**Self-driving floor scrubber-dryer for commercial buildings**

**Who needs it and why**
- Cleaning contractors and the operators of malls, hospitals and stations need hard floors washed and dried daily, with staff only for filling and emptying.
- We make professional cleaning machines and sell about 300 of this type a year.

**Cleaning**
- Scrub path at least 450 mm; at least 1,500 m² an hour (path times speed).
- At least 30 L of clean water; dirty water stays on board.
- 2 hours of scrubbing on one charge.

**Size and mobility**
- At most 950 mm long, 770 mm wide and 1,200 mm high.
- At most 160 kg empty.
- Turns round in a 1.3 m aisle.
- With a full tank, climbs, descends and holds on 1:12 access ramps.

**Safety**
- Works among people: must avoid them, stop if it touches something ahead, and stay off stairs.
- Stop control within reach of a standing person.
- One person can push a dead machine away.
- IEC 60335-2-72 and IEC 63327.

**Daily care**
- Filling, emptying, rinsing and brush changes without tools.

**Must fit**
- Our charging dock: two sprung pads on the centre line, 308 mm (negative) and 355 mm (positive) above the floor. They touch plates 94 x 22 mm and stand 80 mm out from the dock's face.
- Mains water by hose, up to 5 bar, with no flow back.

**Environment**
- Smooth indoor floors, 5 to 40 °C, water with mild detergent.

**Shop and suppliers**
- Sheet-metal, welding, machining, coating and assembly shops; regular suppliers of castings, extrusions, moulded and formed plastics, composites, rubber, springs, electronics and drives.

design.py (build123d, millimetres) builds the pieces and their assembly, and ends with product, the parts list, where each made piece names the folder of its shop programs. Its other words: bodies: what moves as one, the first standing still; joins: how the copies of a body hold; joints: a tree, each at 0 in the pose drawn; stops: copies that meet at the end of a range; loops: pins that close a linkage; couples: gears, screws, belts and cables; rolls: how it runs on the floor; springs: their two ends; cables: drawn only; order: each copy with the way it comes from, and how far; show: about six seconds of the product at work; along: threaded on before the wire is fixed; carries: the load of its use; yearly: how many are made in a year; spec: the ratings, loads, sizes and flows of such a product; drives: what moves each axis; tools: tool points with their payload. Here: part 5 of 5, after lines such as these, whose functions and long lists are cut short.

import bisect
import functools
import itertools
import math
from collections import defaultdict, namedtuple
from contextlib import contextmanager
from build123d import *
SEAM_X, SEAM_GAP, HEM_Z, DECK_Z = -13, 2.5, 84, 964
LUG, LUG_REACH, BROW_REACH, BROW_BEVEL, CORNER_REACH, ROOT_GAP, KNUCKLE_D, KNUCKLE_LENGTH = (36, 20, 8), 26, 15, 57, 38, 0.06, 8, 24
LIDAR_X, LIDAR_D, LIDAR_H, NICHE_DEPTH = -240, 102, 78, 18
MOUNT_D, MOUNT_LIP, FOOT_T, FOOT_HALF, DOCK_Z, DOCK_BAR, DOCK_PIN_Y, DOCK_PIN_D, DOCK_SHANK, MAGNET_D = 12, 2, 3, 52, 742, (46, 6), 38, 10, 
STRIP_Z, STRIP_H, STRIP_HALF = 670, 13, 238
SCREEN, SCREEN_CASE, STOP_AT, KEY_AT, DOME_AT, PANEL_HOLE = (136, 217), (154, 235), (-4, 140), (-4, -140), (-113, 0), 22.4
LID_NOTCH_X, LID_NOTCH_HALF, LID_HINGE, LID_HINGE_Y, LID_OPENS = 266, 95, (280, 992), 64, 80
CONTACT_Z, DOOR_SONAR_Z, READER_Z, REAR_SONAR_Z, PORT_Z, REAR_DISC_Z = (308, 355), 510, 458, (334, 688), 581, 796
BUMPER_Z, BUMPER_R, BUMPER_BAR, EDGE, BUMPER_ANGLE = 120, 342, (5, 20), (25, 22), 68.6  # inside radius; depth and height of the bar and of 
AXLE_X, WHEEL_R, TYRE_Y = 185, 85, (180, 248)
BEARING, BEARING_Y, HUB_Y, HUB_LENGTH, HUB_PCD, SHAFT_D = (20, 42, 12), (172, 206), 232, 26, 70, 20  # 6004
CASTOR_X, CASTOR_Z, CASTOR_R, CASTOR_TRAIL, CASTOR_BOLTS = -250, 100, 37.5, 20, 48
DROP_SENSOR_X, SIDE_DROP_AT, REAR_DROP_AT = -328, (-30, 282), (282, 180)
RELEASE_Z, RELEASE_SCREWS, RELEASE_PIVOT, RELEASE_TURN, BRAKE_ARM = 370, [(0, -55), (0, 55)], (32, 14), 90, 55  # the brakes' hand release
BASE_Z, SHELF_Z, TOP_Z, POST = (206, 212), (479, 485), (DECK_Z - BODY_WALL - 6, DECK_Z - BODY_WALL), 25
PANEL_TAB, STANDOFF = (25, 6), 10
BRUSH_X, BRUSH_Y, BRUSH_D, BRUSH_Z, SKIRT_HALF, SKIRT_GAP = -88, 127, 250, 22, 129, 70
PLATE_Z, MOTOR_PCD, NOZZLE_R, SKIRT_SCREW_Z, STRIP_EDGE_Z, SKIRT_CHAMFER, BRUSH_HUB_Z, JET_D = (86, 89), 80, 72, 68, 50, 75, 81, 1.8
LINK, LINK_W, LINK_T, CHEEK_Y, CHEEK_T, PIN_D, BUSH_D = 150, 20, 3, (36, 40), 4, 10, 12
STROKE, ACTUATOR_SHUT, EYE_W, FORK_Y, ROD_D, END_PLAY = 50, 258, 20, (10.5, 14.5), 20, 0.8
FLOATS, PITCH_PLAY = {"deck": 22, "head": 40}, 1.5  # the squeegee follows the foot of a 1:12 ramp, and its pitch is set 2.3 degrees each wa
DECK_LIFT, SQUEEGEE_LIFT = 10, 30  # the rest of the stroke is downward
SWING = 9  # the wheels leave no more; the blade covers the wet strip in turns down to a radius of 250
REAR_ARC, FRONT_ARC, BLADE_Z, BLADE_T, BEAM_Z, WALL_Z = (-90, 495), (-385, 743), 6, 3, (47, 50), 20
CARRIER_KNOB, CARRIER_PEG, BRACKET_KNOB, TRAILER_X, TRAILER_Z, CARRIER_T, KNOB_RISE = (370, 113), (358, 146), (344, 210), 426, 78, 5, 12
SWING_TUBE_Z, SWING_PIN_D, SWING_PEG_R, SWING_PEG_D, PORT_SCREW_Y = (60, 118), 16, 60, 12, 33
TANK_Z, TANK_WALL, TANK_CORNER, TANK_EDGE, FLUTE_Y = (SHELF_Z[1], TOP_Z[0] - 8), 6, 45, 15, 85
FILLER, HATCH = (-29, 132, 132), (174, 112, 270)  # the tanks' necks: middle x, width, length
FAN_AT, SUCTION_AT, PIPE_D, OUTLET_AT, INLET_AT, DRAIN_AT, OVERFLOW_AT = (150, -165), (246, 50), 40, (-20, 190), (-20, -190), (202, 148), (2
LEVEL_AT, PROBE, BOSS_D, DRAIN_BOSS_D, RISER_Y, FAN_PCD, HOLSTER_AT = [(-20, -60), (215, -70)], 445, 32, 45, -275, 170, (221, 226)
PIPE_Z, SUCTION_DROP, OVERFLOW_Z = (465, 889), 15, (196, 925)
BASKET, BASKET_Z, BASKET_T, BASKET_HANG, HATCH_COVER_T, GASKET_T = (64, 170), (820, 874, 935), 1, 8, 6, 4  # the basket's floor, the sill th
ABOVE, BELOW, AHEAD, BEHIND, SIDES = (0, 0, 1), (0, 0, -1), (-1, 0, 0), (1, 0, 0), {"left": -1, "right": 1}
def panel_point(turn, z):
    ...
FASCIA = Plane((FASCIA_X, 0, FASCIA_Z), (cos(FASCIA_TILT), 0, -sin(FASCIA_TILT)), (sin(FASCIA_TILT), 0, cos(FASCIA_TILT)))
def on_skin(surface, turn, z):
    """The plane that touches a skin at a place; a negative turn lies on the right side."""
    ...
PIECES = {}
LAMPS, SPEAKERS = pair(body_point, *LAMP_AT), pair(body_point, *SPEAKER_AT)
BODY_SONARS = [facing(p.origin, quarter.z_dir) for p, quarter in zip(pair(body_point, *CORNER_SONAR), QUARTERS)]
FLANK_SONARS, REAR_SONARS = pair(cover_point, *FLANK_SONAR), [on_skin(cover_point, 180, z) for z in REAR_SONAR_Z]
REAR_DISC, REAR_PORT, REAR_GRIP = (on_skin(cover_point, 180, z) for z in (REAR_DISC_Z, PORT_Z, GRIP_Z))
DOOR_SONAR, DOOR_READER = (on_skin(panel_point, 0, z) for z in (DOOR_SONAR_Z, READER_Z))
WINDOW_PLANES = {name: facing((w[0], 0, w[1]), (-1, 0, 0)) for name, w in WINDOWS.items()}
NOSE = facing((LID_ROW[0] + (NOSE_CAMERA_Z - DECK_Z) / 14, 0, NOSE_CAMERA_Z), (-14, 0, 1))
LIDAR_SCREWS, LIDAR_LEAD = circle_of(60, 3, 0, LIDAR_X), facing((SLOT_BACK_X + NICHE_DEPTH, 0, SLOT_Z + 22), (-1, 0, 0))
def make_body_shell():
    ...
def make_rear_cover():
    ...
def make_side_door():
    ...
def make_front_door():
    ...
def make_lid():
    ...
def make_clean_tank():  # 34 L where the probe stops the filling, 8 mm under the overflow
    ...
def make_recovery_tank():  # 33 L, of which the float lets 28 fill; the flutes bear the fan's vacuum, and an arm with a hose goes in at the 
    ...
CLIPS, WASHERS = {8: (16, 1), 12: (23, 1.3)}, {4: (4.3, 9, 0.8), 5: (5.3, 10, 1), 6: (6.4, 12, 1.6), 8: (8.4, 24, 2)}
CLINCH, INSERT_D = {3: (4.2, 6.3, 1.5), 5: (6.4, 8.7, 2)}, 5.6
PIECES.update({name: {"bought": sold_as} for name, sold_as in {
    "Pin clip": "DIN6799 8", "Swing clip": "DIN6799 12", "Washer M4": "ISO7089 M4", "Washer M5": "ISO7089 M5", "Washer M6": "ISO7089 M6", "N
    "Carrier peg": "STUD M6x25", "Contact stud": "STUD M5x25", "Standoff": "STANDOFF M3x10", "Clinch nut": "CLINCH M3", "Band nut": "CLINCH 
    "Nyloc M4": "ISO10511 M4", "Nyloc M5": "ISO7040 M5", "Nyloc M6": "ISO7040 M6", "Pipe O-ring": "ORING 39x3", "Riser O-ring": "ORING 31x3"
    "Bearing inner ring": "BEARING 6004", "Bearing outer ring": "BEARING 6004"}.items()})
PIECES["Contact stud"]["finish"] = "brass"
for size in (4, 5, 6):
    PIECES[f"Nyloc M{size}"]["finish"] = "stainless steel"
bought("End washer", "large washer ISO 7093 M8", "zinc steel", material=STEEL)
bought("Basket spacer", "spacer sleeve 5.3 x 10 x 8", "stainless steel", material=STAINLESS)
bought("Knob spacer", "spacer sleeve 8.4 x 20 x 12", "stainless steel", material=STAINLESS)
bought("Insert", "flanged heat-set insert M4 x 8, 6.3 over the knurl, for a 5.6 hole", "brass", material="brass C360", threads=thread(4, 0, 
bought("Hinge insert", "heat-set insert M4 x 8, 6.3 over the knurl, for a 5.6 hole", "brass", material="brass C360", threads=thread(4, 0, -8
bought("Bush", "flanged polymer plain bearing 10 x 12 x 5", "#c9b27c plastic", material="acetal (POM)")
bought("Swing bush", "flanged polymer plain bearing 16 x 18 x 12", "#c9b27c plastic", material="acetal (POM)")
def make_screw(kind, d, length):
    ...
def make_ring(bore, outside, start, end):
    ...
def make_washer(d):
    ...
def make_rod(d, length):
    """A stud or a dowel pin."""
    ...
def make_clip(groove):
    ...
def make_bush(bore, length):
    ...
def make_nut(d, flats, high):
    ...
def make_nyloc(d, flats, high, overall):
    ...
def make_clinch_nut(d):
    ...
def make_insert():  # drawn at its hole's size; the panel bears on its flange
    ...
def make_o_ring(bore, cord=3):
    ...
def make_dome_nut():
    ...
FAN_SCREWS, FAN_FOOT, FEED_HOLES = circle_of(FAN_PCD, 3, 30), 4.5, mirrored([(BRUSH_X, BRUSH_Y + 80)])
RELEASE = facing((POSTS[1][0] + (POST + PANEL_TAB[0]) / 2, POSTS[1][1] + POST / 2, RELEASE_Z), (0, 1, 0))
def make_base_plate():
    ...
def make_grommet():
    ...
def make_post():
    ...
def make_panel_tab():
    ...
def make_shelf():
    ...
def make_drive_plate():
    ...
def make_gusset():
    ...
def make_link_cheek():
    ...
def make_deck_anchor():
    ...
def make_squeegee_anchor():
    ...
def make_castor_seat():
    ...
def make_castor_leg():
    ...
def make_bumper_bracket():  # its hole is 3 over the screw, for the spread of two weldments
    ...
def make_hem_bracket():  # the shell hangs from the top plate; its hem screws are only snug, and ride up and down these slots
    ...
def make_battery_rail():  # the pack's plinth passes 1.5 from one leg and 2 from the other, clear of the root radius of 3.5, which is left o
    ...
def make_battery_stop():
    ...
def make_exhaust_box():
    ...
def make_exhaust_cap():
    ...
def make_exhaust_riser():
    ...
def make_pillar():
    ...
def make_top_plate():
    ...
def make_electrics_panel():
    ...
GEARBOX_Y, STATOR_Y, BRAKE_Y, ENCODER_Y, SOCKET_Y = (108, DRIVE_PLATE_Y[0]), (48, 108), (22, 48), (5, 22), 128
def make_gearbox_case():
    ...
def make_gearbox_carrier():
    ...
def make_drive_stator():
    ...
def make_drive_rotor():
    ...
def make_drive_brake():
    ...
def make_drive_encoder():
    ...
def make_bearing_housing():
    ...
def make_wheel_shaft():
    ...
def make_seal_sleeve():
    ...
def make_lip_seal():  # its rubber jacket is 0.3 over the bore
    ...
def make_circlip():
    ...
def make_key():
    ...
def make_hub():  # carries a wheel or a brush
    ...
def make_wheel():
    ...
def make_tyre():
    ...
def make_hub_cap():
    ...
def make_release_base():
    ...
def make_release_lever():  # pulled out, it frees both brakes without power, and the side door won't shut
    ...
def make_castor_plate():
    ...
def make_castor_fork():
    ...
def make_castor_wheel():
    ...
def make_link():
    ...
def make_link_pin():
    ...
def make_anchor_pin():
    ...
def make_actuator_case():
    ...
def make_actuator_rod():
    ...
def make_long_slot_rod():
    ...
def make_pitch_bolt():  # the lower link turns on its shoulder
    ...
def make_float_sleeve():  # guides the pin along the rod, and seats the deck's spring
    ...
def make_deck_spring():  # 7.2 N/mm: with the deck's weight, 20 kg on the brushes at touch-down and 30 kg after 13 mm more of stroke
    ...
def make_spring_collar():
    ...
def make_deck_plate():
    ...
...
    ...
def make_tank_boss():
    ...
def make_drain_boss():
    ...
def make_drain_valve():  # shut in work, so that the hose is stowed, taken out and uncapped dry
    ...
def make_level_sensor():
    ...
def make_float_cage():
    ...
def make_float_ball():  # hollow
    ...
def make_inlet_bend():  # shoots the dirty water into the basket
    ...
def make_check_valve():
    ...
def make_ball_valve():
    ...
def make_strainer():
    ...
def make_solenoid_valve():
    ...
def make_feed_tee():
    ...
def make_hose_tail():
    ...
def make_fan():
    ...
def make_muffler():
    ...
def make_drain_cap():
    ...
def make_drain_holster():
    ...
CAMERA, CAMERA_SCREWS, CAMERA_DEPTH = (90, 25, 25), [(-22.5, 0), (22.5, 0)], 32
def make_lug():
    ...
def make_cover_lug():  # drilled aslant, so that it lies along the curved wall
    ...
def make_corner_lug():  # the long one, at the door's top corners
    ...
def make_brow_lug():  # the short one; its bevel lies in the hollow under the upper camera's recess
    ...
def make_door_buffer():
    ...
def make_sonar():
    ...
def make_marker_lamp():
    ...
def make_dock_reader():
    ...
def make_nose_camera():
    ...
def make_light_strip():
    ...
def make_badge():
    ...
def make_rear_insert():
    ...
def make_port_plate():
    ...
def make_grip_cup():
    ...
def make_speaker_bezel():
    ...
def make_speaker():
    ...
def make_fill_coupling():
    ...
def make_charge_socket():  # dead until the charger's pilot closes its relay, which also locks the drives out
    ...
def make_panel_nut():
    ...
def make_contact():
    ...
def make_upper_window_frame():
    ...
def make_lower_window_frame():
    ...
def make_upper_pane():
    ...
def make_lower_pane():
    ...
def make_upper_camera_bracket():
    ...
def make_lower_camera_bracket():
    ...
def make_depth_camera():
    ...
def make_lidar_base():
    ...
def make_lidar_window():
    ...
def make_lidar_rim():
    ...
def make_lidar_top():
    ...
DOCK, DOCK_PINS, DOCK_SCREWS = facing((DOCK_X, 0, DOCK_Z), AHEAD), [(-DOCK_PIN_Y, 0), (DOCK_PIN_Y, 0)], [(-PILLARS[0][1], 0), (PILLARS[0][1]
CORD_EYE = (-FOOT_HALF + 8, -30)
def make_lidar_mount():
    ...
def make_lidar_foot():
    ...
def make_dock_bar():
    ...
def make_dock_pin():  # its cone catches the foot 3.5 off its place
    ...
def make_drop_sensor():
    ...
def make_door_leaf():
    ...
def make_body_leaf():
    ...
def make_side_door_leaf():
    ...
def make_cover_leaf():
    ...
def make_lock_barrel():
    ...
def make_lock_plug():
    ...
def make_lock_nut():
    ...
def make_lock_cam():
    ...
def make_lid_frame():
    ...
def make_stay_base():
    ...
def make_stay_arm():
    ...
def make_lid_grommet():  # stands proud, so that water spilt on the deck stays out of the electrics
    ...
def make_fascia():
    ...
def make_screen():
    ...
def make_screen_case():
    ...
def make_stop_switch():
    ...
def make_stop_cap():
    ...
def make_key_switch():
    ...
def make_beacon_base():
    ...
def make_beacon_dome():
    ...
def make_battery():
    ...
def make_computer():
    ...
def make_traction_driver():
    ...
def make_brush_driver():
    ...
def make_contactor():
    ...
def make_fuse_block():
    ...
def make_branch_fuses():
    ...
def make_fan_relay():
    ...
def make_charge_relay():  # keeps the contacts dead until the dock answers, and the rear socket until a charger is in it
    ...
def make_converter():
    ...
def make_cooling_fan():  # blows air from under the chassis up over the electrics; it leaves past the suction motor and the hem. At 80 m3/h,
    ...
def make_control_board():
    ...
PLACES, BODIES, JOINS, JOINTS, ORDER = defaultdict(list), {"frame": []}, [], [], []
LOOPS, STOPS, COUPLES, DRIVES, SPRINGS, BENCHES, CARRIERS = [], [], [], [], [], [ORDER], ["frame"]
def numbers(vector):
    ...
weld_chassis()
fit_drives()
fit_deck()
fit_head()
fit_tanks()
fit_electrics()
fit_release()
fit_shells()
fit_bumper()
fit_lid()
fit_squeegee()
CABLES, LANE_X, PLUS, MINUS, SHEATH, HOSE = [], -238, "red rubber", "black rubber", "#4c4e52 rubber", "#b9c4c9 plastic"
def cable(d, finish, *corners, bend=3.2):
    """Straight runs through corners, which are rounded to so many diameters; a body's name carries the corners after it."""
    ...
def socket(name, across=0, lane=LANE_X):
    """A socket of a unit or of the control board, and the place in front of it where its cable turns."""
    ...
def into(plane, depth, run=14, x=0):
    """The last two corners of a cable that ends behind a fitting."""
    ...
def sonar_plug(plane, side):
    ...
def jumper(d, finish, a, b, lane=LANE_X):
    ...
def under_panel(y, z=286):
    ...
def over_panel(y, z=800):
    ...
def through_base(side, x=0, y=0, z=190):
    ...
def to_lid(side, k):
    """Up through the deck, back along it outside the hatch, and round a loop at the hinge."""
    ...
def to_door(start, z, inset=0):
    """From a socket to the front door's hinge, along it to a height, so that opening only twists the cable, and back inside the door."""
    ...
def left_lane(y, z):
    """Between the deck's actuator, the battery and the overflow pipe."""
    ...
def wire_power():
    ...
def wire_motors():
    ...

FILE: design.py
def wire_signals():
    jumper(4, SHEATH, ("computer",), ("Computer", -1))
    jumper(3, SHEATH, ("converter",), ("Converter", 0), -232)
    jumper(4, SHEATH, ("Computer", 0.8), ("Traction driver", 1))
    jumper(4, SHEATH, ("Traction driver", 0.8), ("Brush driver", -1), -232)
    for name, side in SIDES.items():
        lamp, sonar, drop = LAMPS[side > 0], BODY_SONARS[side > 0], (SIDE_DROP_AT[0], side * SIDE_DROP_AT[1])
        cable(4, SHEATH, *socket(f"{name} lamp"), (LANE_X, side * 165, 260), (-170, side * 232, 245), (*tuple(into(lamp, 19, 13)[0])[:2], 245), *into(lamp, 19, 13))
        cable(4, SHEATH, *socket(f"{name} sonar"), (LANE_X, side * 150, 270), (*tuple(sonar_plug(sonar, side)[0])[:2], 255), *sonar_plug(sonar, side))
        cable(3, SHEATH, *socket(f"{name} drop"), (LANE_X, side * 158, 256), (-170, side * 238, 236), (*drop, 236), (*drop, BASE_Z[0]))
        # the rear ones pass left of the battery and behind it, so that it still slides out on the right
        rear, y, z = (REAR_DROP_AT[0], side * REAR_DROP_AT[1]), 3 * side - 113, 234 - 3 * side
        cable(3, SHEATH, *socket(f"{name} rear drop"), *under_panel(3 * side - 75, 262), *left_lane(y, z)[:2], (208, y, z), *([(208, 150, z)] if side > 0 else []), (*rear, 226), (*rear, BASE_Z[0]))
        speaker = SPEAKERS[side > 0]
        cable(4, SHEATH, *socket("Computer", 0.3 - 0.1 * side), *over_panel(side * 96, 830), (-150, side * 185, 866), (-70, side * 234, 866), *into(speaker, 30))
    cable(3, SHEATH, *socket("bumper"), *through_base(1, -4, 6, 165), (-212, 14, 130), (-305, 10, 128), (-325, 0, BUMPER_Z), (SEAM_X - BUMPER_R - BUMPER_BAR[0], 0, BUMPER_Z))
    cable(3, SHEATH, *socket("front drop"), *through_base(1, -6, -3, 150), (-215, 0, 116), (DROP_SENSOR_X, 0, 116), (DROP_SENSOR_X, 0, CASTOR_Z))
    cable(4, SHEATH, *socket("clean level"), *under_panel(-42, 293), (LEVEL_AT[0][0], -42, 310), (*LEVEL_AT[0], 420), (*LEVEL_AT[0], TANK_Z[0] - 22))
    cable(4, SHEATH, *socket("recovery level"), *under_panel(-66, 293), (-25, -66, 290), (-8, -106, 290), (200, -106, 290), (*LEVEL_AT[1], 330), (*LEVEL_AT[1], TANK_Z[0] - 22))
    # the sonars' chain goes on, from each one's out plug to the next one's in plug, round the left side and the tail to the side door's hinge
    corner = sonar_plug(BODY_SONARS[0], 1)
    cable(4, SHEATH, *corner[::-1], (*tuple(corner[0])[:2], 250), (-160, -228, 270), (110, -228, 280), *sonar_plug(FLANK_SONARS[0], -1))
    cable(4, SHEATH, *sonar_plug(FLANK_SONARS[0], 1)[::-1], (255, -222, 334), (305, -110, 334), (322, -60, 380), (318, -60, 640), *sonar_plug(REAR_SONARS[1], -1))
    cable(4, SHEATH, *sonar_plug(REAR_SONARS[1], 1)[::-1], (318, 60, 640), (324, 60, 420), (324, -30, 370), *sonar_plug(REAR_SONARS[0], -1))
    cable(4, SHEATH, *sonar_plug(REAR_SONARS[0], 1)[::-1], (322, 110, 334), (298, 185, 445), (278, 224, 445), "side door", (225, 266, 445), *sonar_plug(FLANK_SONARS[1], -1))
    cable(4, SHEATH, *to_door(socket("door sonar"), DOOR_SONAR_Z, 4), *sonar_plug(DOOR_SONAR, 1))
    cable(4, SHEATH, *to_door(socket("reader"), READER_Z, 8), *into(DOOR_READER, 19))
    cable(4, SHEATH, *to_door(socket("light strip"), STRIP_Z, 12), *into(on_skin(panel_point, 15, STRIP_Z), 8))
    lead = LIDAR_LEAD.origin.Z
    cable(5, SHEATH, *to_door(socket("Computer", -0.8), 684), (-205, -66, 684), (-170, -64, 684), (-169, -58, lead), (-169, 0, lead), (LIDAR_X + LIDAR_D / 2 - 0.5, 0, lead))
    cable(4, SHEATH, *socket("Computer", -0.6), *over_panel(-89, 860), *into(WINDOW_PLANES["Upper"], CAMERA_DEPTH, 24))
    cable(4, SHEATH, *socket("Computer", -0.4), *through_base(-1, -6, -3, 165), *into(WINDOW_PLANES["Lower"], CAMERA_DEPTH, 88))
    below = lambda at, depth, run: [FASCIA.from_local_coords((*at, -depth - run)), FASCIA.from_local_coords((*at, -depth))]
    cable(5, SHEATH, *socket("Computer", -0.2), *to_lid(-1, 0), FASCIA.from_local_coords((72, -50, -22)), FASCIA.from_local_coords((30, -50, -22)))
    cable(3, SHEATH, *socket("Computer", 0), *to_lid(-1, 1), (-20, -100, 990), (-150, -50, 1000), *into(NOSE, 16))
    cable(3, SHEATH, *socket("key"), *to_lid(-1, 2), *below(KEY_AT, 39, 12))
    cable(4, SHEATH, *socket("stop"), *to_lid(1, 1), *below(STOP_AT, 39, 13))
    cable(3, SHEATH, *socket("beacon"), *to_lid(1, 0), (-20, 90, 991), *below(DOME_AT, 39, 11))


def lay_cords():
    for side in SIDES.values():  # the brakes' Bowden cables
        top, y = RELEASE.from_local_coords((-9 * side, -47, 8)), side * (BRAKE_Y[1] + 2)
        cable(5, "black rubber", top, (top.X, top.Y, 240), (272, 140, 236), (226, 110, 240), (226, y, 240), (226, y, WHEEL_R + BRAKE_ARM), (AXLE_X + 10, y, WHEEL_R + BRAKE_ARM), bend=6)
    # the front door's check cord is 450 long: it hangs behind the panel, and stops the door short of a screw that it would touch at 87 degrees
    eye, screw = DOCK.from_local_coords((*CORD_EYE, 0)), DOCK.from_local_coords((*DOCK_SCREWS[0], 2))
    cable(2, "black rubber", screw, screw + Vector(-8, -6, -12), (-148, 92, 680), (-148, 92, 550), (-148, 10, 550), (-148, eye.Y, 690), "front door", eye + Vector(10, 0, 0), eye)


def lay_hoses():
    tee_z, inlet = face_z(FEED_LINE, "Feed tee") - 10, Vector(*FAN_AT, SHELF_Z[0]) + HORN.from_local_coords((0, 0, 82))
    suction, drain = SUCTION_TAIL.offset(-TAIL_LENGTH), DRAIN_SEAT.offset(-sum(DRAIN_VALVE))
    cable(42, "black rubber", "squeegee roll", ELBOW_END.origin, ELBOW_END.offset(50).origin, "frame", (310, 24, 215), (296, 46, 285), suction.offset(-55).origin, suction.origin, bend=2)  # corrugated
    cable(38, "black rubber", drain.origin, drain.offset(-36).origin, (203, 232, 322), (*HOLSTER_AT, 294), (*HOLSTER_AT, BASE_Z[1] + 58), bend=2)  # 32 bore; stretches fourfold, out of the side door to a floor drain
    cable(36, "black rubber", inlet, MUFFLER_AT - HORN.z_dir * 46)
    for side, start in ((1, [(OUTLET_AT[0] - 32, OUTLET_AT[1], tee_z), (BRUSH_X, OUTLET_AT[1] + 14, tee_z)]),
                        (-1, [(OUTLET_AT[0], OUTLET_AT[1] - 32, tee_z), (OUTLET_AT[0], 120, tee_z), (-36, 60, tee_z - 4), (-36, -150, tee_z - 18), (BRUSH_X, -FEED_HOLES[1][1], tee_z - 40)])):
        cable(9, HOSE, *start, (BRUSH_X, side * FEED_HOLES[1][1], BASE_Z[1]), "deck", (BRUSH_X, side * (BRUSH_Y + NOZZLE_R), PLATE_Z[1] + 45), (BRUSH_X, side * (BRUSH_Y + NOZZLE_R), PLATE_Z[1] + 20))
    tail_z = face_z(FILL_LINE, "Hose tail") - 11
    cable(16, HOSE, REAR_PORT.from_local_coords((-21, -34, -19)), (330, -24, 450), (290, -104, tail_z), (INLET_AT[0], -98, tail_z), (INLET_AT[0], INLET_AT[1] + 38, tail_z))


wire_power()
wire_motors()
wire_signals()
lay_cords()
lay_hoses()


if __name__ == "__main__":
    assembly = Compound(children=[
        *[at * make_base_plate() for at in PLACES["Base plate"]],  # Base plate
        *[at * make_drive_plate() for at in PLACES["Drive plate"]],  # Drive plate
        *[at * make_gusset() for at in PLACES["Gusset"]],  # Gusset
        *[at * make_link_cheek() for at in PLACES["Link cheek"]],  # Link cheek
        *[at * make_bumper_bracket() for at in PLACES["Bumper bracket"]],  # Bumper bracket
        *[at * make_castor_leg() for at in PLACES["Castor leg"]],  # Castor leg
        *[at * make_castor_seat() for at in PLACES["Castor seat"]],  # Castor seat
        *[at * make_hem_bracket() for at in PLACES["Hem bracket"]],  # Hem bracket
        *[at * make_battery_rail() for at in PLACES["Battery rail"]],  # Battery rail
        *[at * make_exhaust_riser() for at in PLACES["Exhaust riser"]],  # Exhaust riser
        *[at * make_exhaust_box() for at in PLACES["Exhaust box"]],  # Exhaust box
        *[at * make_exhaust_cap() for at in PLACES["Exhaust cap"]],  # Exhaust cap
        *[at * make_post() for at in PLACES["Post"]],  # Post
        *[at * make_panel_tab() for at in PLACES["Panel tab"]],  # Panel tab
        *[at * make_shelf() for at in PLACES["Shelf"]],  # Shelf
        *[at * make_deck_anchor() for at in PLACES["Deck anchor"]],  # Deck anchor
        *[at * make_squeegee_anchor() for at in PLACES["Squeegee anchor"]],  # Squeegee anchor
        *[at * make_gearbox_case() for at in PLACES["Gearbox case"]],  # Gearbox case
        *[at * make_gearbox_carrier() for at in PLACES["Gearbox carrier"]],  # Gearbox carrier
        *[at * make_drive_stator() for at in PLACES["Drive stator"]],  # Drive stator
        *[at * make_drive_rotor() for at in PLACES["Drive rotor"]],  # Drive rotor
        *[at * make_drive_brake() for at in PLACES["Drive brake"]],  # Drive brake
        *[at * make_drive_encoder() for at in PLACES["Drive encoder"]],  # Drive encoder
        *[at * make_bearing_housing() for at in PLACES["Bearing housing"]],  # Bearing housing
        *[at * make_wheel_shaft() for at in PLACES["Wheel shaft"]],  # Wheel shaft
        *[at * make_ring(BEARING[0], 27, 0, BEARING[2]) for at in PLACES["Bearing inner ring"]],  # Bearing inner ring
        *[at * make_ring(27.1, BEARING[1], 0, BEARING[2]) for at in PLACES["Bearing outer ring"]],  # Bearing outer ring
        *[at * make_key() for at in PLACES["Key"]],  # Key
        *[at * make_circlip() for at in PLACES["Circlip"]],  # Circlip
        *[at * make_lip_seal() for at in PLACES["Lip seal"]],  # Lip seal
        *[at * make_seal_sleeve() for at in PLACES["Seal sleeve"]],  # Seal sleeve
        *[at * make_screw("Cap screw", 8, 30) for at in PLACES["Cap screw M8x30"]],  # Cap screw M8x30
        *[at * make_hub() for at in PLACES["Hub"]],  # Hub
        *[at * make_washer(8) for at in PLACES["End washer"]],  # End washer
        *[at * make_screw("Button screw", 8, 16) for at in PLACES["Button screw M8x16"]],  # Button screw M8x16
        *[at * make_wheel() for at in PLACES["Wheel"]],  # Wheel
        *[at * make_tyre() for at in PLACES["Tyre"]],  # Tyre
        *[at * make_screw("Button screw", 6, 16) for at in PLACES["Button screw M6x16"]],  # Button screw M6x16
        *[at * make_hub_cap() for at in PLACES["Hub cap"]],  # Hub cap
        *[at * make_castor_plate() for at in PLACES["Castor plate"]],  # Castor plate
        *[at * make_castor_fork() for at in PLACES["Castor fork"]],  # Castor fork
        *[at * make_castor_wheel() for at in PLACES["Castor wheel"]],  # Castor wheel
        *[at * make_nyloc(6, 10, 5.2, 7) for at in PLACES["Nyloc M6"]],  # Nyloc M6
        *[at * make_drop_sensor() for at in PLACES["Drop sensor"]],  # Drop sensor
        *[at * make_screw("Button screw", 4, 8) for at in PLACES["Button screw M4x8"]],  # Button screw M4x8
        *[at * make_actuator_case() for at in PLACES["Actuator case"]],  # Actuator case
        *[at * make_actuator_rod() for at in PLACES["Actuator rod"]],  # Actuator rod
        *[at * make_spring_collar() for at in PLACES["Spring collar"]],  # Spring collar
        *[at * make_deck_spring() for at in PLACES["Deck spring"]],  # Deck spring
        *[at * make_float_sleeve() for at in PLACES["Float sleeve"]],  # Float sleeve
        *[at * make_anchor_pin() for at in PLACES["Anchor pin"]],  # Anchor pin
        *[at * make_clip(8) for at in PLACES["Pin clip"]],  # Pin clip
        *[at * make_link() for at in PLACES["Link"]],  # Link
        *[at * make_bush(PIN_D, 5) for at in PLACES["Bush"]],  # Bush
        *[at * make_link_pin() for at in PLACES["Link pin"]],  # Link pin
        *[at * make_deck_plate() for at in PLACES["Deck plate"]],  # Deck plate
        *[at * make_deck_cheek() for at in PLACES["Deck cheek"]],  # Deck cheek
        *[at * make_deck_wall() for at in PLACES["Deck wall"]],  # Deck wall
        *[at * make_skirt() for at in PLACES["Skirt"]],  # Skirt
        *[at * make_skirt_strip() for at in PLACES["Skirt strip"]],  # Skirt strip
        *[at * make_screw("Button screw", 5, 10) for at in PLACES["Button screw M5x10"]],  # Button screw M5x10
        *[at * make_nozzle() for at in PLACES["Nozzle"]],  # Nozzle
        *[at * make_brush_motor() for at in PLACES["Brush motor"]],  # Brush motor
        *[at * make_brush_spindle() for at in PLACES["Brush spindle"]],  # Brush spindle
        *[at * make_screw("Button screw", 6, 12) for at in PLACES["Button screw M6x12"]],  # Button screw M6x12
        *[at * make_screw("Cap screw", 6, 8) for at in PLACES["Cap screw M6x8"]],  # Cap screw M6x8
        *[at * make_brush() for at in PLACES["Brush"]],  # Brush
        *[at * make_long_slot_rod() for at in PLACES["Long-slot rod"]],  # Long-slot rod
        *[at * make_swing_tube() for at in PLACES["Swing tube"]],  # Swing tube
        *[at * make_squeegee_head() for at in PLACES["Squeegee head"]],  # Squeegee head
        *[at * make_swing_stop() for at in PLACES["Swing stop"]],  # Swing stop
        *[at * make_bush(SWING_PIN_D, 12) for at in PLACES["Swing bush"]],  # Swing bush
        *[at * make_carrier() for at in PLACES["Carrier"]],  # Carrier
        *[at * make_swing_pin() for at in PLACES["Swing pin"]],  # Swing pin
        *[at * make_swing_peg() for at in PLACES["Swing peg"]],  # Swing peg
        *[at * make_roll_lug() for at in PLACES["Roll lug"]],  # Roll lug
        *[at * make_clip(12) for at in PLACES["Swing clip"]],  # Swing clip
        *[at * make_pitch_bolt() for at in PLACES["Pitch bolt"]],  # Pitch bolt
        *[at * make_fan() for at in PLACES["Fan"]],  # Fan
        *[at * make_o_ring(39) for at in PLACES["Pipe O-ring"]],  # Pipe O-ring
        *[at * make_muffler() for at in PLACES["Muffler"]],  # Muffler
        *[at * make_o_ring(31) for at in PLACES["Riser O-ring"]],  # Riser O-ring
        *[at * make_clean_tank() for at in PLACES["Clean tank"]],  # Clean tank
        *[at * make_tank_neck() for at in PLACES["Tank neck"]],  # Tank neck
        *[at * make_tank_boss() for at in PLACES["Tank boss"]],  # Tank boss
        *[at * make_overflow_pipe() for at in PLACES["Overflow pipe"]],  # Overflow pipe
        *[at * make_level_sensor() for at in PLACES["Level sensor"]],  # Level sensor
        *[at * make_recovery_tank() for at in PLACES["Recovery tank"]],  # Recovery tank
        *[at * make_standpipe() for at in PLACES["Standpipe"]],  # Standpipe
        *[at * make_drain_boss() for at in PLACES["Drain boss"]],  # Drain boss
        *[at * make_pipe_tail() for at in PLACES["Pipe tail"]],  # Pipe tail
        *[at * make_float_cage() for at in PLACES["Float cage"]],  # Float cage
        *[at * make_float_ball() for at in PLACES["Float ball"]],  # Float ball
        *[at * make_inlet_bend() for at in PLACES["Inlet bend"]],  # Inlet bend
        *[at * make_ball_valve() for at in PLACES["Ball valve"]],  # Ball valve
        *[at * make_strainer() for at in PLACES["Strainer"]],  # Strainer
        *[at * make_solenoid_valve() for at in PLACES["Solenoid valve"]],  # Solenoid valve
        *[at * make_feed_tee() for at in PLACES["Feed tee"]],  # Feed tee
        *[at * make_check_valve() for at in PLACES["Check valve"]],  # Check valve

        *[at * make_hose_tail() for at in PLACES["Hose tail"]],  # Hose tail
        *[at * make_drain_valve() for at in PLACES["Drain valve"]],  # Drain valve
        *[at * make_drain_holster() for at in PLACES["Drain holster"]],  # Drain holster
        *[at * make_screw("Button screw", 6, 10) for at in PLACES["Button screw M6x10"]],  # Button screw M6x10
        *[at * make_drain_cap() for at in PLACES["Drain cap"]],  # Drain cap
        *[at * make_pillar() for at in PLACES["Pillar"]],  # Pillar
        *[at * make_tank_pad() for at in PLACES["Tank pad"]],  # Tank pad
        *[at * make_top_plate() for at in PLACES["Top plate"]],  # Top plate
        *[at * make_screw("Countersunk screw", 6, 20) for at in PLACES["Countersunk screw M6x20"]],  # Countersunk screw M6x20
        *[at * make_dock_bar() for at in PLACES["Dock bar"]],  # Dock bar
        *[at * make_dock_pin() for at in PLACES["Dock pin"]],  # Dock pin
        *[at * make_rod(MAGNET_D, DOCK_BAR[1]) for at in PLACES["Dock magnet"]],  # Dock magnet
        *[at * make_grommet() for at in PLACES["Grommet"]],  # Grommet
        *[at * make_cooling_fan() for at in PLACES["Cooling fan"]],  # Cooling fan
        *[at * make_screw("Button screw", 4, 30) for at in PLACES["Button screw M4x30"]],  # Button screw M4x30
        *[at * make_electrics_panel() for at in PLACES["Electrics panel"]],  # Electrics panel
        *[at * make_ring(3, 4.2, 0, STANDOFF) for at in PLACES["Standoff"]],  # Standoff
        *[at * make_control_board() for at in PLACES["Control board"]],  # Control board
        *[at * make_screw("Button screw", 3, 6) for at in PLACES["Button screw M3x6"]],  # Button screw M3x6
        *[at * make_computer() for at in PLACES["Computer"]],  # Computer
        *[at * make_traction_driver() for at in PLACES["Traction driver"]],  # Traction driver
        *[at * make_brush_driver() for at in PLACES["Brush driver"]],  # Brush driver
        *[at * make_branch_fuses() for at in PLACES["Branch fuses"]],  # Branch fuses
        *[at * make_contactor() for at in PLACES["Contactor"]],  # Contactor
        *[at * make_fuse_block() for at in PLACES["Fuse block"]],  # Fuse block
        *[at * make_fan_relay() for at in PLACES["Fan relay"]],  # Fan relay
        *[at * make_charge_relay() for at in PLACES["Charge relay"]],  # Charge relay
        *[at * make_converter() for at in PLACES["Converter"]],  # Converter
        *[at * make_screw("Button screw", 5, 12) for at in PLACES["Button screw M5x12"]],  # Button screw M5x12
        *[at * make_battery_stop() for at in PLACES["Battery stop"]],  # Battery stop
        *[at * make_battery() for at in PLACES["Battery"]],  # Battery
        *[at * make_release_base() for at in PLACES["Release base"]],  # Release base
        *[at * make_release_lever() for at in PLACES["Release lever"]],  # Release lever
        *[at * make_body_shell() for at in PLACES["Body shell"]],  # Body shell
        *[at * make_lug() for at in PLACES["Lug"]],  # Lug
        *[at * make_insert() for at in PLACES["Insert"]],  # Insert
        *[at * make_ring(4, INSERT_D, -8, 0) for at in PLACES["Hinge insert"]],  # Hinge insert
        *[at * make_brow_lug() for at in PLACES["Brow lug"]],  # Brow lug
        *[at * make_corner_lug() for at in PLACES["Corner lug"]],  # Corner lug
        *[at * make_cover_lug() for at in PLACES["Cover lug"]],  # Cover lug
        *[at * make_door_buffer() for at in PLACES["Door buffer"]],  # Door buffer
        *[at * make_body_leaf() for at in PLACES["Body leaf"]],  # Body leaf
        *[at * make_sonar() for at in PLACES["Sonar"]],  # Sonar
        *[at * make_marker_lamp() for at in PLACES["Marker lamp"]],  # Marker lamp
        *[at * make_lid_grommet() for at in PLACES["Lid grommet"]],  # Lid grommet
        *[at * make_badge() for at in PLACES["Badge"]],  # Badge
        *[at * make_speaker_bezel() for at in PLACES["Speaker bezel"]],  # Speaker bezel
        *[at * make_speaker() for at in PLACES["Speaker"]],  # Speaker
        *[at * make_screw("Countersunk screw", 3, 10) for at in PLACES["Countersunk screw M3x10"]],  # Countersunk screw M3x10
        *[at * make_upper_window_frame() for at in PLACES["Upper window frame"]],  # Upper window frame
        *[at * make_upper_pane() for at in PLACES["Upper pane"]],  # Upper pane
        *[at * make_upper_camera_bracket() for at in PLACES["Upper camera bracket"]],  # Upper camera bracket
        *[at * make_clinch_nut(3) for at in PLACES["Clinch nut"]],  # Clinch nut
        *[at * make_depth_camera() for at in PLACES["Depth camera"]],  # Depth camera
        *[at * make_screw("Button screw", 3, 10) for at in PLACES["Button screw M3x10"]],  # Button screw M3x10
        *[at * make_lower_window_frame() for at in PLACES["Lower window frame"]],  # Lower window frame
        *[at * make_lower_pane() for at in PLACES["Lower pane"]],  # Lower pane
        *[at * make_lower_camera_bracket() for at in PLACES["Lower camera bracket"]],  # Lower camera bracket
        *[at * make_contact() for at in PLACES["Contact"]],  # Contact
        *[at * make_rod(5, 25) for at in PLACES["Contact stud"]],  # Contact stud
        *[at * make_washer(5) for at in PLACES["Washer M5"]],  # Washer M5
        *[at * make_nut(5, 8, 4.7) for at in PLACES["Nut M5"]],  # Nut M5
        *[at * make_filler_seal() for at in PLACES["Filler seal"]],  # Filler seal
        *[at * make_hatch_seal() for at in PLACES["Hatch seal"]],  # Hatch seal
        *[at * make_filler_cap() for at in PLACES["Filler cap"]],  # Filler cap
        *[at * make_hatch_cover() for at in PLACES["Hatch cover"]],  # Hatch cover
        *[at * make_hatch_gasket() for at in PLACES["Hatch gasket"]],  # Hatch gasket
        *[at * make_debris_basket() for at in PLACES["Debris basket"]],  # Debris basket
        *[at * make_screw("Button screw", 5, 25) for at in PLACES["Button screw M5x25"]],  # Button screw M5x25
        *[at * make_ring(*WASHERS[5][:2], 0, BASKET_HANG) for at in PLACES["Basket spacer"]],  # Basket spacer
        *[at * make_screw("Button screw", 4, 16) for at in PLACES["Button screw M4x16"]],  # Button screw M4x16
        *[at * make_washer(4) for at in PLACES["Washer M4"]],  # Washer M4
        *[at * make_nyloc(4, 7, 3.2, 5) for at in PLACES["Nyloc M4"]],  # Nyloc M4
        *[at * make_screw("Button screw", 4, 10) for at in PLACES["Button screw M4x10"]],  # Button screw M4x10
        *[at * make_rear_cover() for at in PLACES["Rear cover"]],  # Rear cover
        *[at * make_rear_insert() for at in PLACES["Rear insert"]],  # Rear insert
        *[at * make_grip_cup() for at in PLACES["Grip cup"]],  # Grip cup
        *[at * make_port_plate() for at in PLACES["Port plate"]],  # Port plate
        *[at * make_fill_coupling() for at in PLACES["Fill coupling"]],  # Fill coupling
        *[at * make_panel_nut() for at in PLACES["Panel nut"]],  # Panel nut
        *[at * make_charge_socket() for at in PLACES["Charge socket"]],  # Charge socket
        *[at * make_cover_leaf() for at in PLACES["Cover leaf"]],  # Cover leaf
        *[at * make_side_door() for at in PLACES["Side door"]],  # Side door
        *[at * make_side_door_leaf() for at in PLACES["Side door leaf"]],  # Side door leaf
        *[at * make_lock_barrel() for at in PLACES["Lock barrel"]],  # Lock barrel
        *[at * make_lock_plug() for at in PLACES["Lock plug"]],  # Lock plug
        *[at * make_lock_nut() for at in PLACES["Lock nut"]],  # Lock nut
        *[at * make_lock_cam() for at in PLACES["Lock cam"]],  # Lock cam
        *[at * make_rod(4, KNUCKLE_LENGTH) for at in PLACES["Hinge pin"]],  # Hinge pin
        *[at * make_front_door() for at in PLACES["Front door"]],  # Front door
        *[at * make_dock_reader() for at in PLACES["Dock reader"]],  # Dock reader
        *[at * make_light_strip() for at in PLACES["Light strip"]],  # Light strip
        *[at * make_door_leaf() for at in PLACES["Door leaf"]],  # Door leaf
        *[at * make_lidar_mount() for at in PLACES["Lidar mount"]],  # Lidar mount
        *[at * make_lidar_base() for at in PLACES["Lidar base"]],  # Lidar base
        *[at * make_lidar_window() for at in PLACES["Lidar window"]],  # Lidar window
        *[at * make_lidar_rim() for at in PLACES["Lidar rim"]],  # Lidar rim
        *[at * make_lidar_top() for at in PLACES["Lidar top"]],  # Lidar top
        *[at * make_lidar_foot() for at in PLACES["Lidar foot"]],  # Lidar foot
        *[at * make_screw("Button screw", 5, 20) for at in PLACES["Button screw M5x20"]],  # Button screw M5x20
        *[at * make_bumper_bar() for at in PLACES["Bumper bar"]],  # Bumper bar
        *[at * make_bumper_rod() for at in PLACES["Bumper rod"]],  # Bumper rod
        *[at * make_safety_edge() for at in PLACES["Safety edge"]],  # Safety edge
        *[at * make_screw("Button screw", 8, 20) for at in PLACES["Button screw M8x20"]],  # Button screw M8x20
        *[at * make_stay_base() for at in PLACES["Stay base"]],  # Stay base
        *[at * make_stay_arm() for at in PLACES["Stay arm"]],  # Stay arm
        *[at * make_screw("Button screw", 5, 16) for at in PLACES["Button screw M5x16"]],  # Button screw M5x16
        *[at * make_lid_frame() for at in PLACES["Lid frame"]],  # Lid frame
        *[at * make_screw("Countersunk screw", 4, 12) for at in PLACES["Countersunk screw M4x12"]],  # Countersunk screw M4x12
        *[at * make_lid() for at in PLACES["Lid"]],  # Lid
        *[at * make_nose_camera() for at in PLACES["Nose camera"]],  # Nose camera
        *[at * make_screen_case() for at in PLACES["Screen case"]],  # Screen case
        *[at * make_screen() for at in PLACES["Screen"]],  # Screen
        *[at * make_fascia() for at in PLACES["Fascia"]],  # Fascia
        *[at * make_stop_switch() for at in PLACES["Stop switch"]],  # Stop switch
        *[at * make_stop_cap() for at in PLACES["Stop cap"]],  # Stop cap
        *[at * make_key_switch() for at in PLACES["Key switch"]],  # Key switch
        *[at * make_beacon_base() for at in PLACES["Beacon base"]],  # Beacon base
        *[at * make_beacon_dome() for at in PLACES["Beacon dome"]],  # Beacon dome
        *[at * make_beam() for at in PLACES["Beam"]],  # Beam
        *[at * make_rear_wall() for at in PLACES["Rear wall"]],  # Rear wall
        *[at * make_front_wall() for at in PLACES["Front wall"]],  # Front wall
        *[at * make_roller_pin() for at in PLACES["Roller pin"]],  # Roller pin
        *[at * make_rod(8, 35) for at in PLACES["Knob stud"]],  # Knob stud
        *[at * make_rod(8, 45) for at in PLACES["Carrier stud"]],  # Carrier stud
        *[at * make_rod(6, 25) for at in PLACES["Carrier peg"]],  # Carrier peg
        *[at * make_rear_blade() for at in PLACES["Rear blade"]],  # Rear blade
        *[at * make_rear_band() for at in PLACES["Rear band"]],  # Rear band
        *[at * make_band_end() for at in PLACES["Band end"]],  # Band end
        *[at * make_clinch_nut(5) for at in PLACES["Band nut"]],  # Band nut
        *[at * make_band_knob() for at in PLACES["Band knob"]],  # Band knob
        *[at * make_front_blade() for at in PLACES["Front blade"]],  # Front blade
        *[at * make_front_band() for at in PLACES["Front band"]],  # Front band
        *[at * make_suction_elbow() for at in PLACES["Suction elbow"]],  # Suction elbow
        *[at * make_nyloc(5, 8, 4.7, 6.2) for at in PLACES["Nyloc M5"]],  # Nyloc M5
        *[at * make_wall_roller() for at in PLACES["Wall roller"]],  # Wall roller
        *[at * make_washer(6) for at in PLACES["Washer M6"]],  # Washer M6
        *[at * make_dome_nut() for at in PLACES["Dome nut"]],  # Dome nut
        *[at * make_trailer_bracket() for at in PLACES["Trailer bracket"]],  # Trailer bracket
        *[at * make_star_knob() for at in PLACES["Star knob"]],  # Star knob
        *[at * make_trailer_stem() for at in PLACES["Trailer stem"]],  # Trailer stem
        *[at * make_trailer_fork() for at in PLACES["Trailer fork"]],  # Trailer fork
        *[at * make_trailer_hub() for at in PLACES["Trailer hub"]],  # Trailer hub
        *[at * make_trailer_tyre() for at in PLACES["Trailer tyre"]],  # Trailer tyre
        *[at * make_nut(8, 13, 4) for at in PLACES["Stem nut"]],  # Stem nut
        *[at * make_ring(WASHERS[8][0], 20, 0, KNOB_RISE) for at in PLACES["Knob spacer"]],  # Knob spacer
    ])

product = {
    "name": "Autonomous floor scrubber-dryer", "yearly": 300, "pieces": PIECES, "bodies": BODIES, "joins": JOINS, "joints": JOINTS, "stops": STOPS, "loops": LOOPS, "couples": COUPLES,
    "drives": DRIVES, "springs": SPRINGS, "cables": CABLES, "order": ORDER,
    "rolls": {"along": [-1, 0, 0], "wheels": [["left wheel", "Tyre-1"], ["right wheel", "Tyre-2"], ["castor wheel", "Castor wheel-1"]]},
    "carries": [{"on": ["Clean tank-1"], "newtons": 350}, {"on": ["Recovery tank-1"], "newtons": 350}],
    "tools": [{"on": "Clean tank-1", "at": [FILLER[0], 0, sum(TANK_Z) / 2], "payload_kg": 34}],
    "show": [
        {"move": {"deck lift": -BRUSH_Z - FLOATS["deck"] / 2, "deck float": FLOATS["deck"] / 2, "head lift": SQUEEGEE_LIFT - STROKE, "head float": STROKE - SQUEEGEE_LIFT - BLADE_Z}, "seconds": 1},
        {"move": {"roll": 700, "left brush": 1440, "right brush": 1440, "squeegee": SWING}, "seconds": 2, "steady": True},
        {"move": {"roll": 1400, "left brush": 2880, "right brush": 2880, "squeegee": -SWING}, "seconds": 2, "steady": True},
        {"move": {"deck lift": DECK_LIFT, "deck float": 0, "head lift": SQUEEGEE_LIFT, "head float": 0, "squeegee": 0}, "seconds": 1},
        {"move": {"lid": LID_OPENS}, "seconds": 1}],
    # With a full tank and the lid and both doors open it tips at 15 degrees or more.
    "spec": {"size": [856, 693, 1080], "grams": 140000, "volts": 24, "watts": 1100, "run_hours": 2,
             "flows": [{"of": "air", "bar": -0.18, "in": [*SUCTION_AT, PIPE_Z[0] + 5], "out": numbers(Vector(*FAN_AT, SHELF_Z[0]) + HORN.from_local_coords((0, 0, 77))), "bore": 25,
                        "open": {"float": 0}, "shut": {"float": BALL_RISE}},
                       {"of": "water", "bar": 0.07, "in": [*OUTLET_AT, TANK_Z[0] + 3], "out": [OUTLET_AT[0] - 28, OUTLET_AT[1], face_z(FEED_LINE, "Feed tee") - 10], "bore": 4}]}}
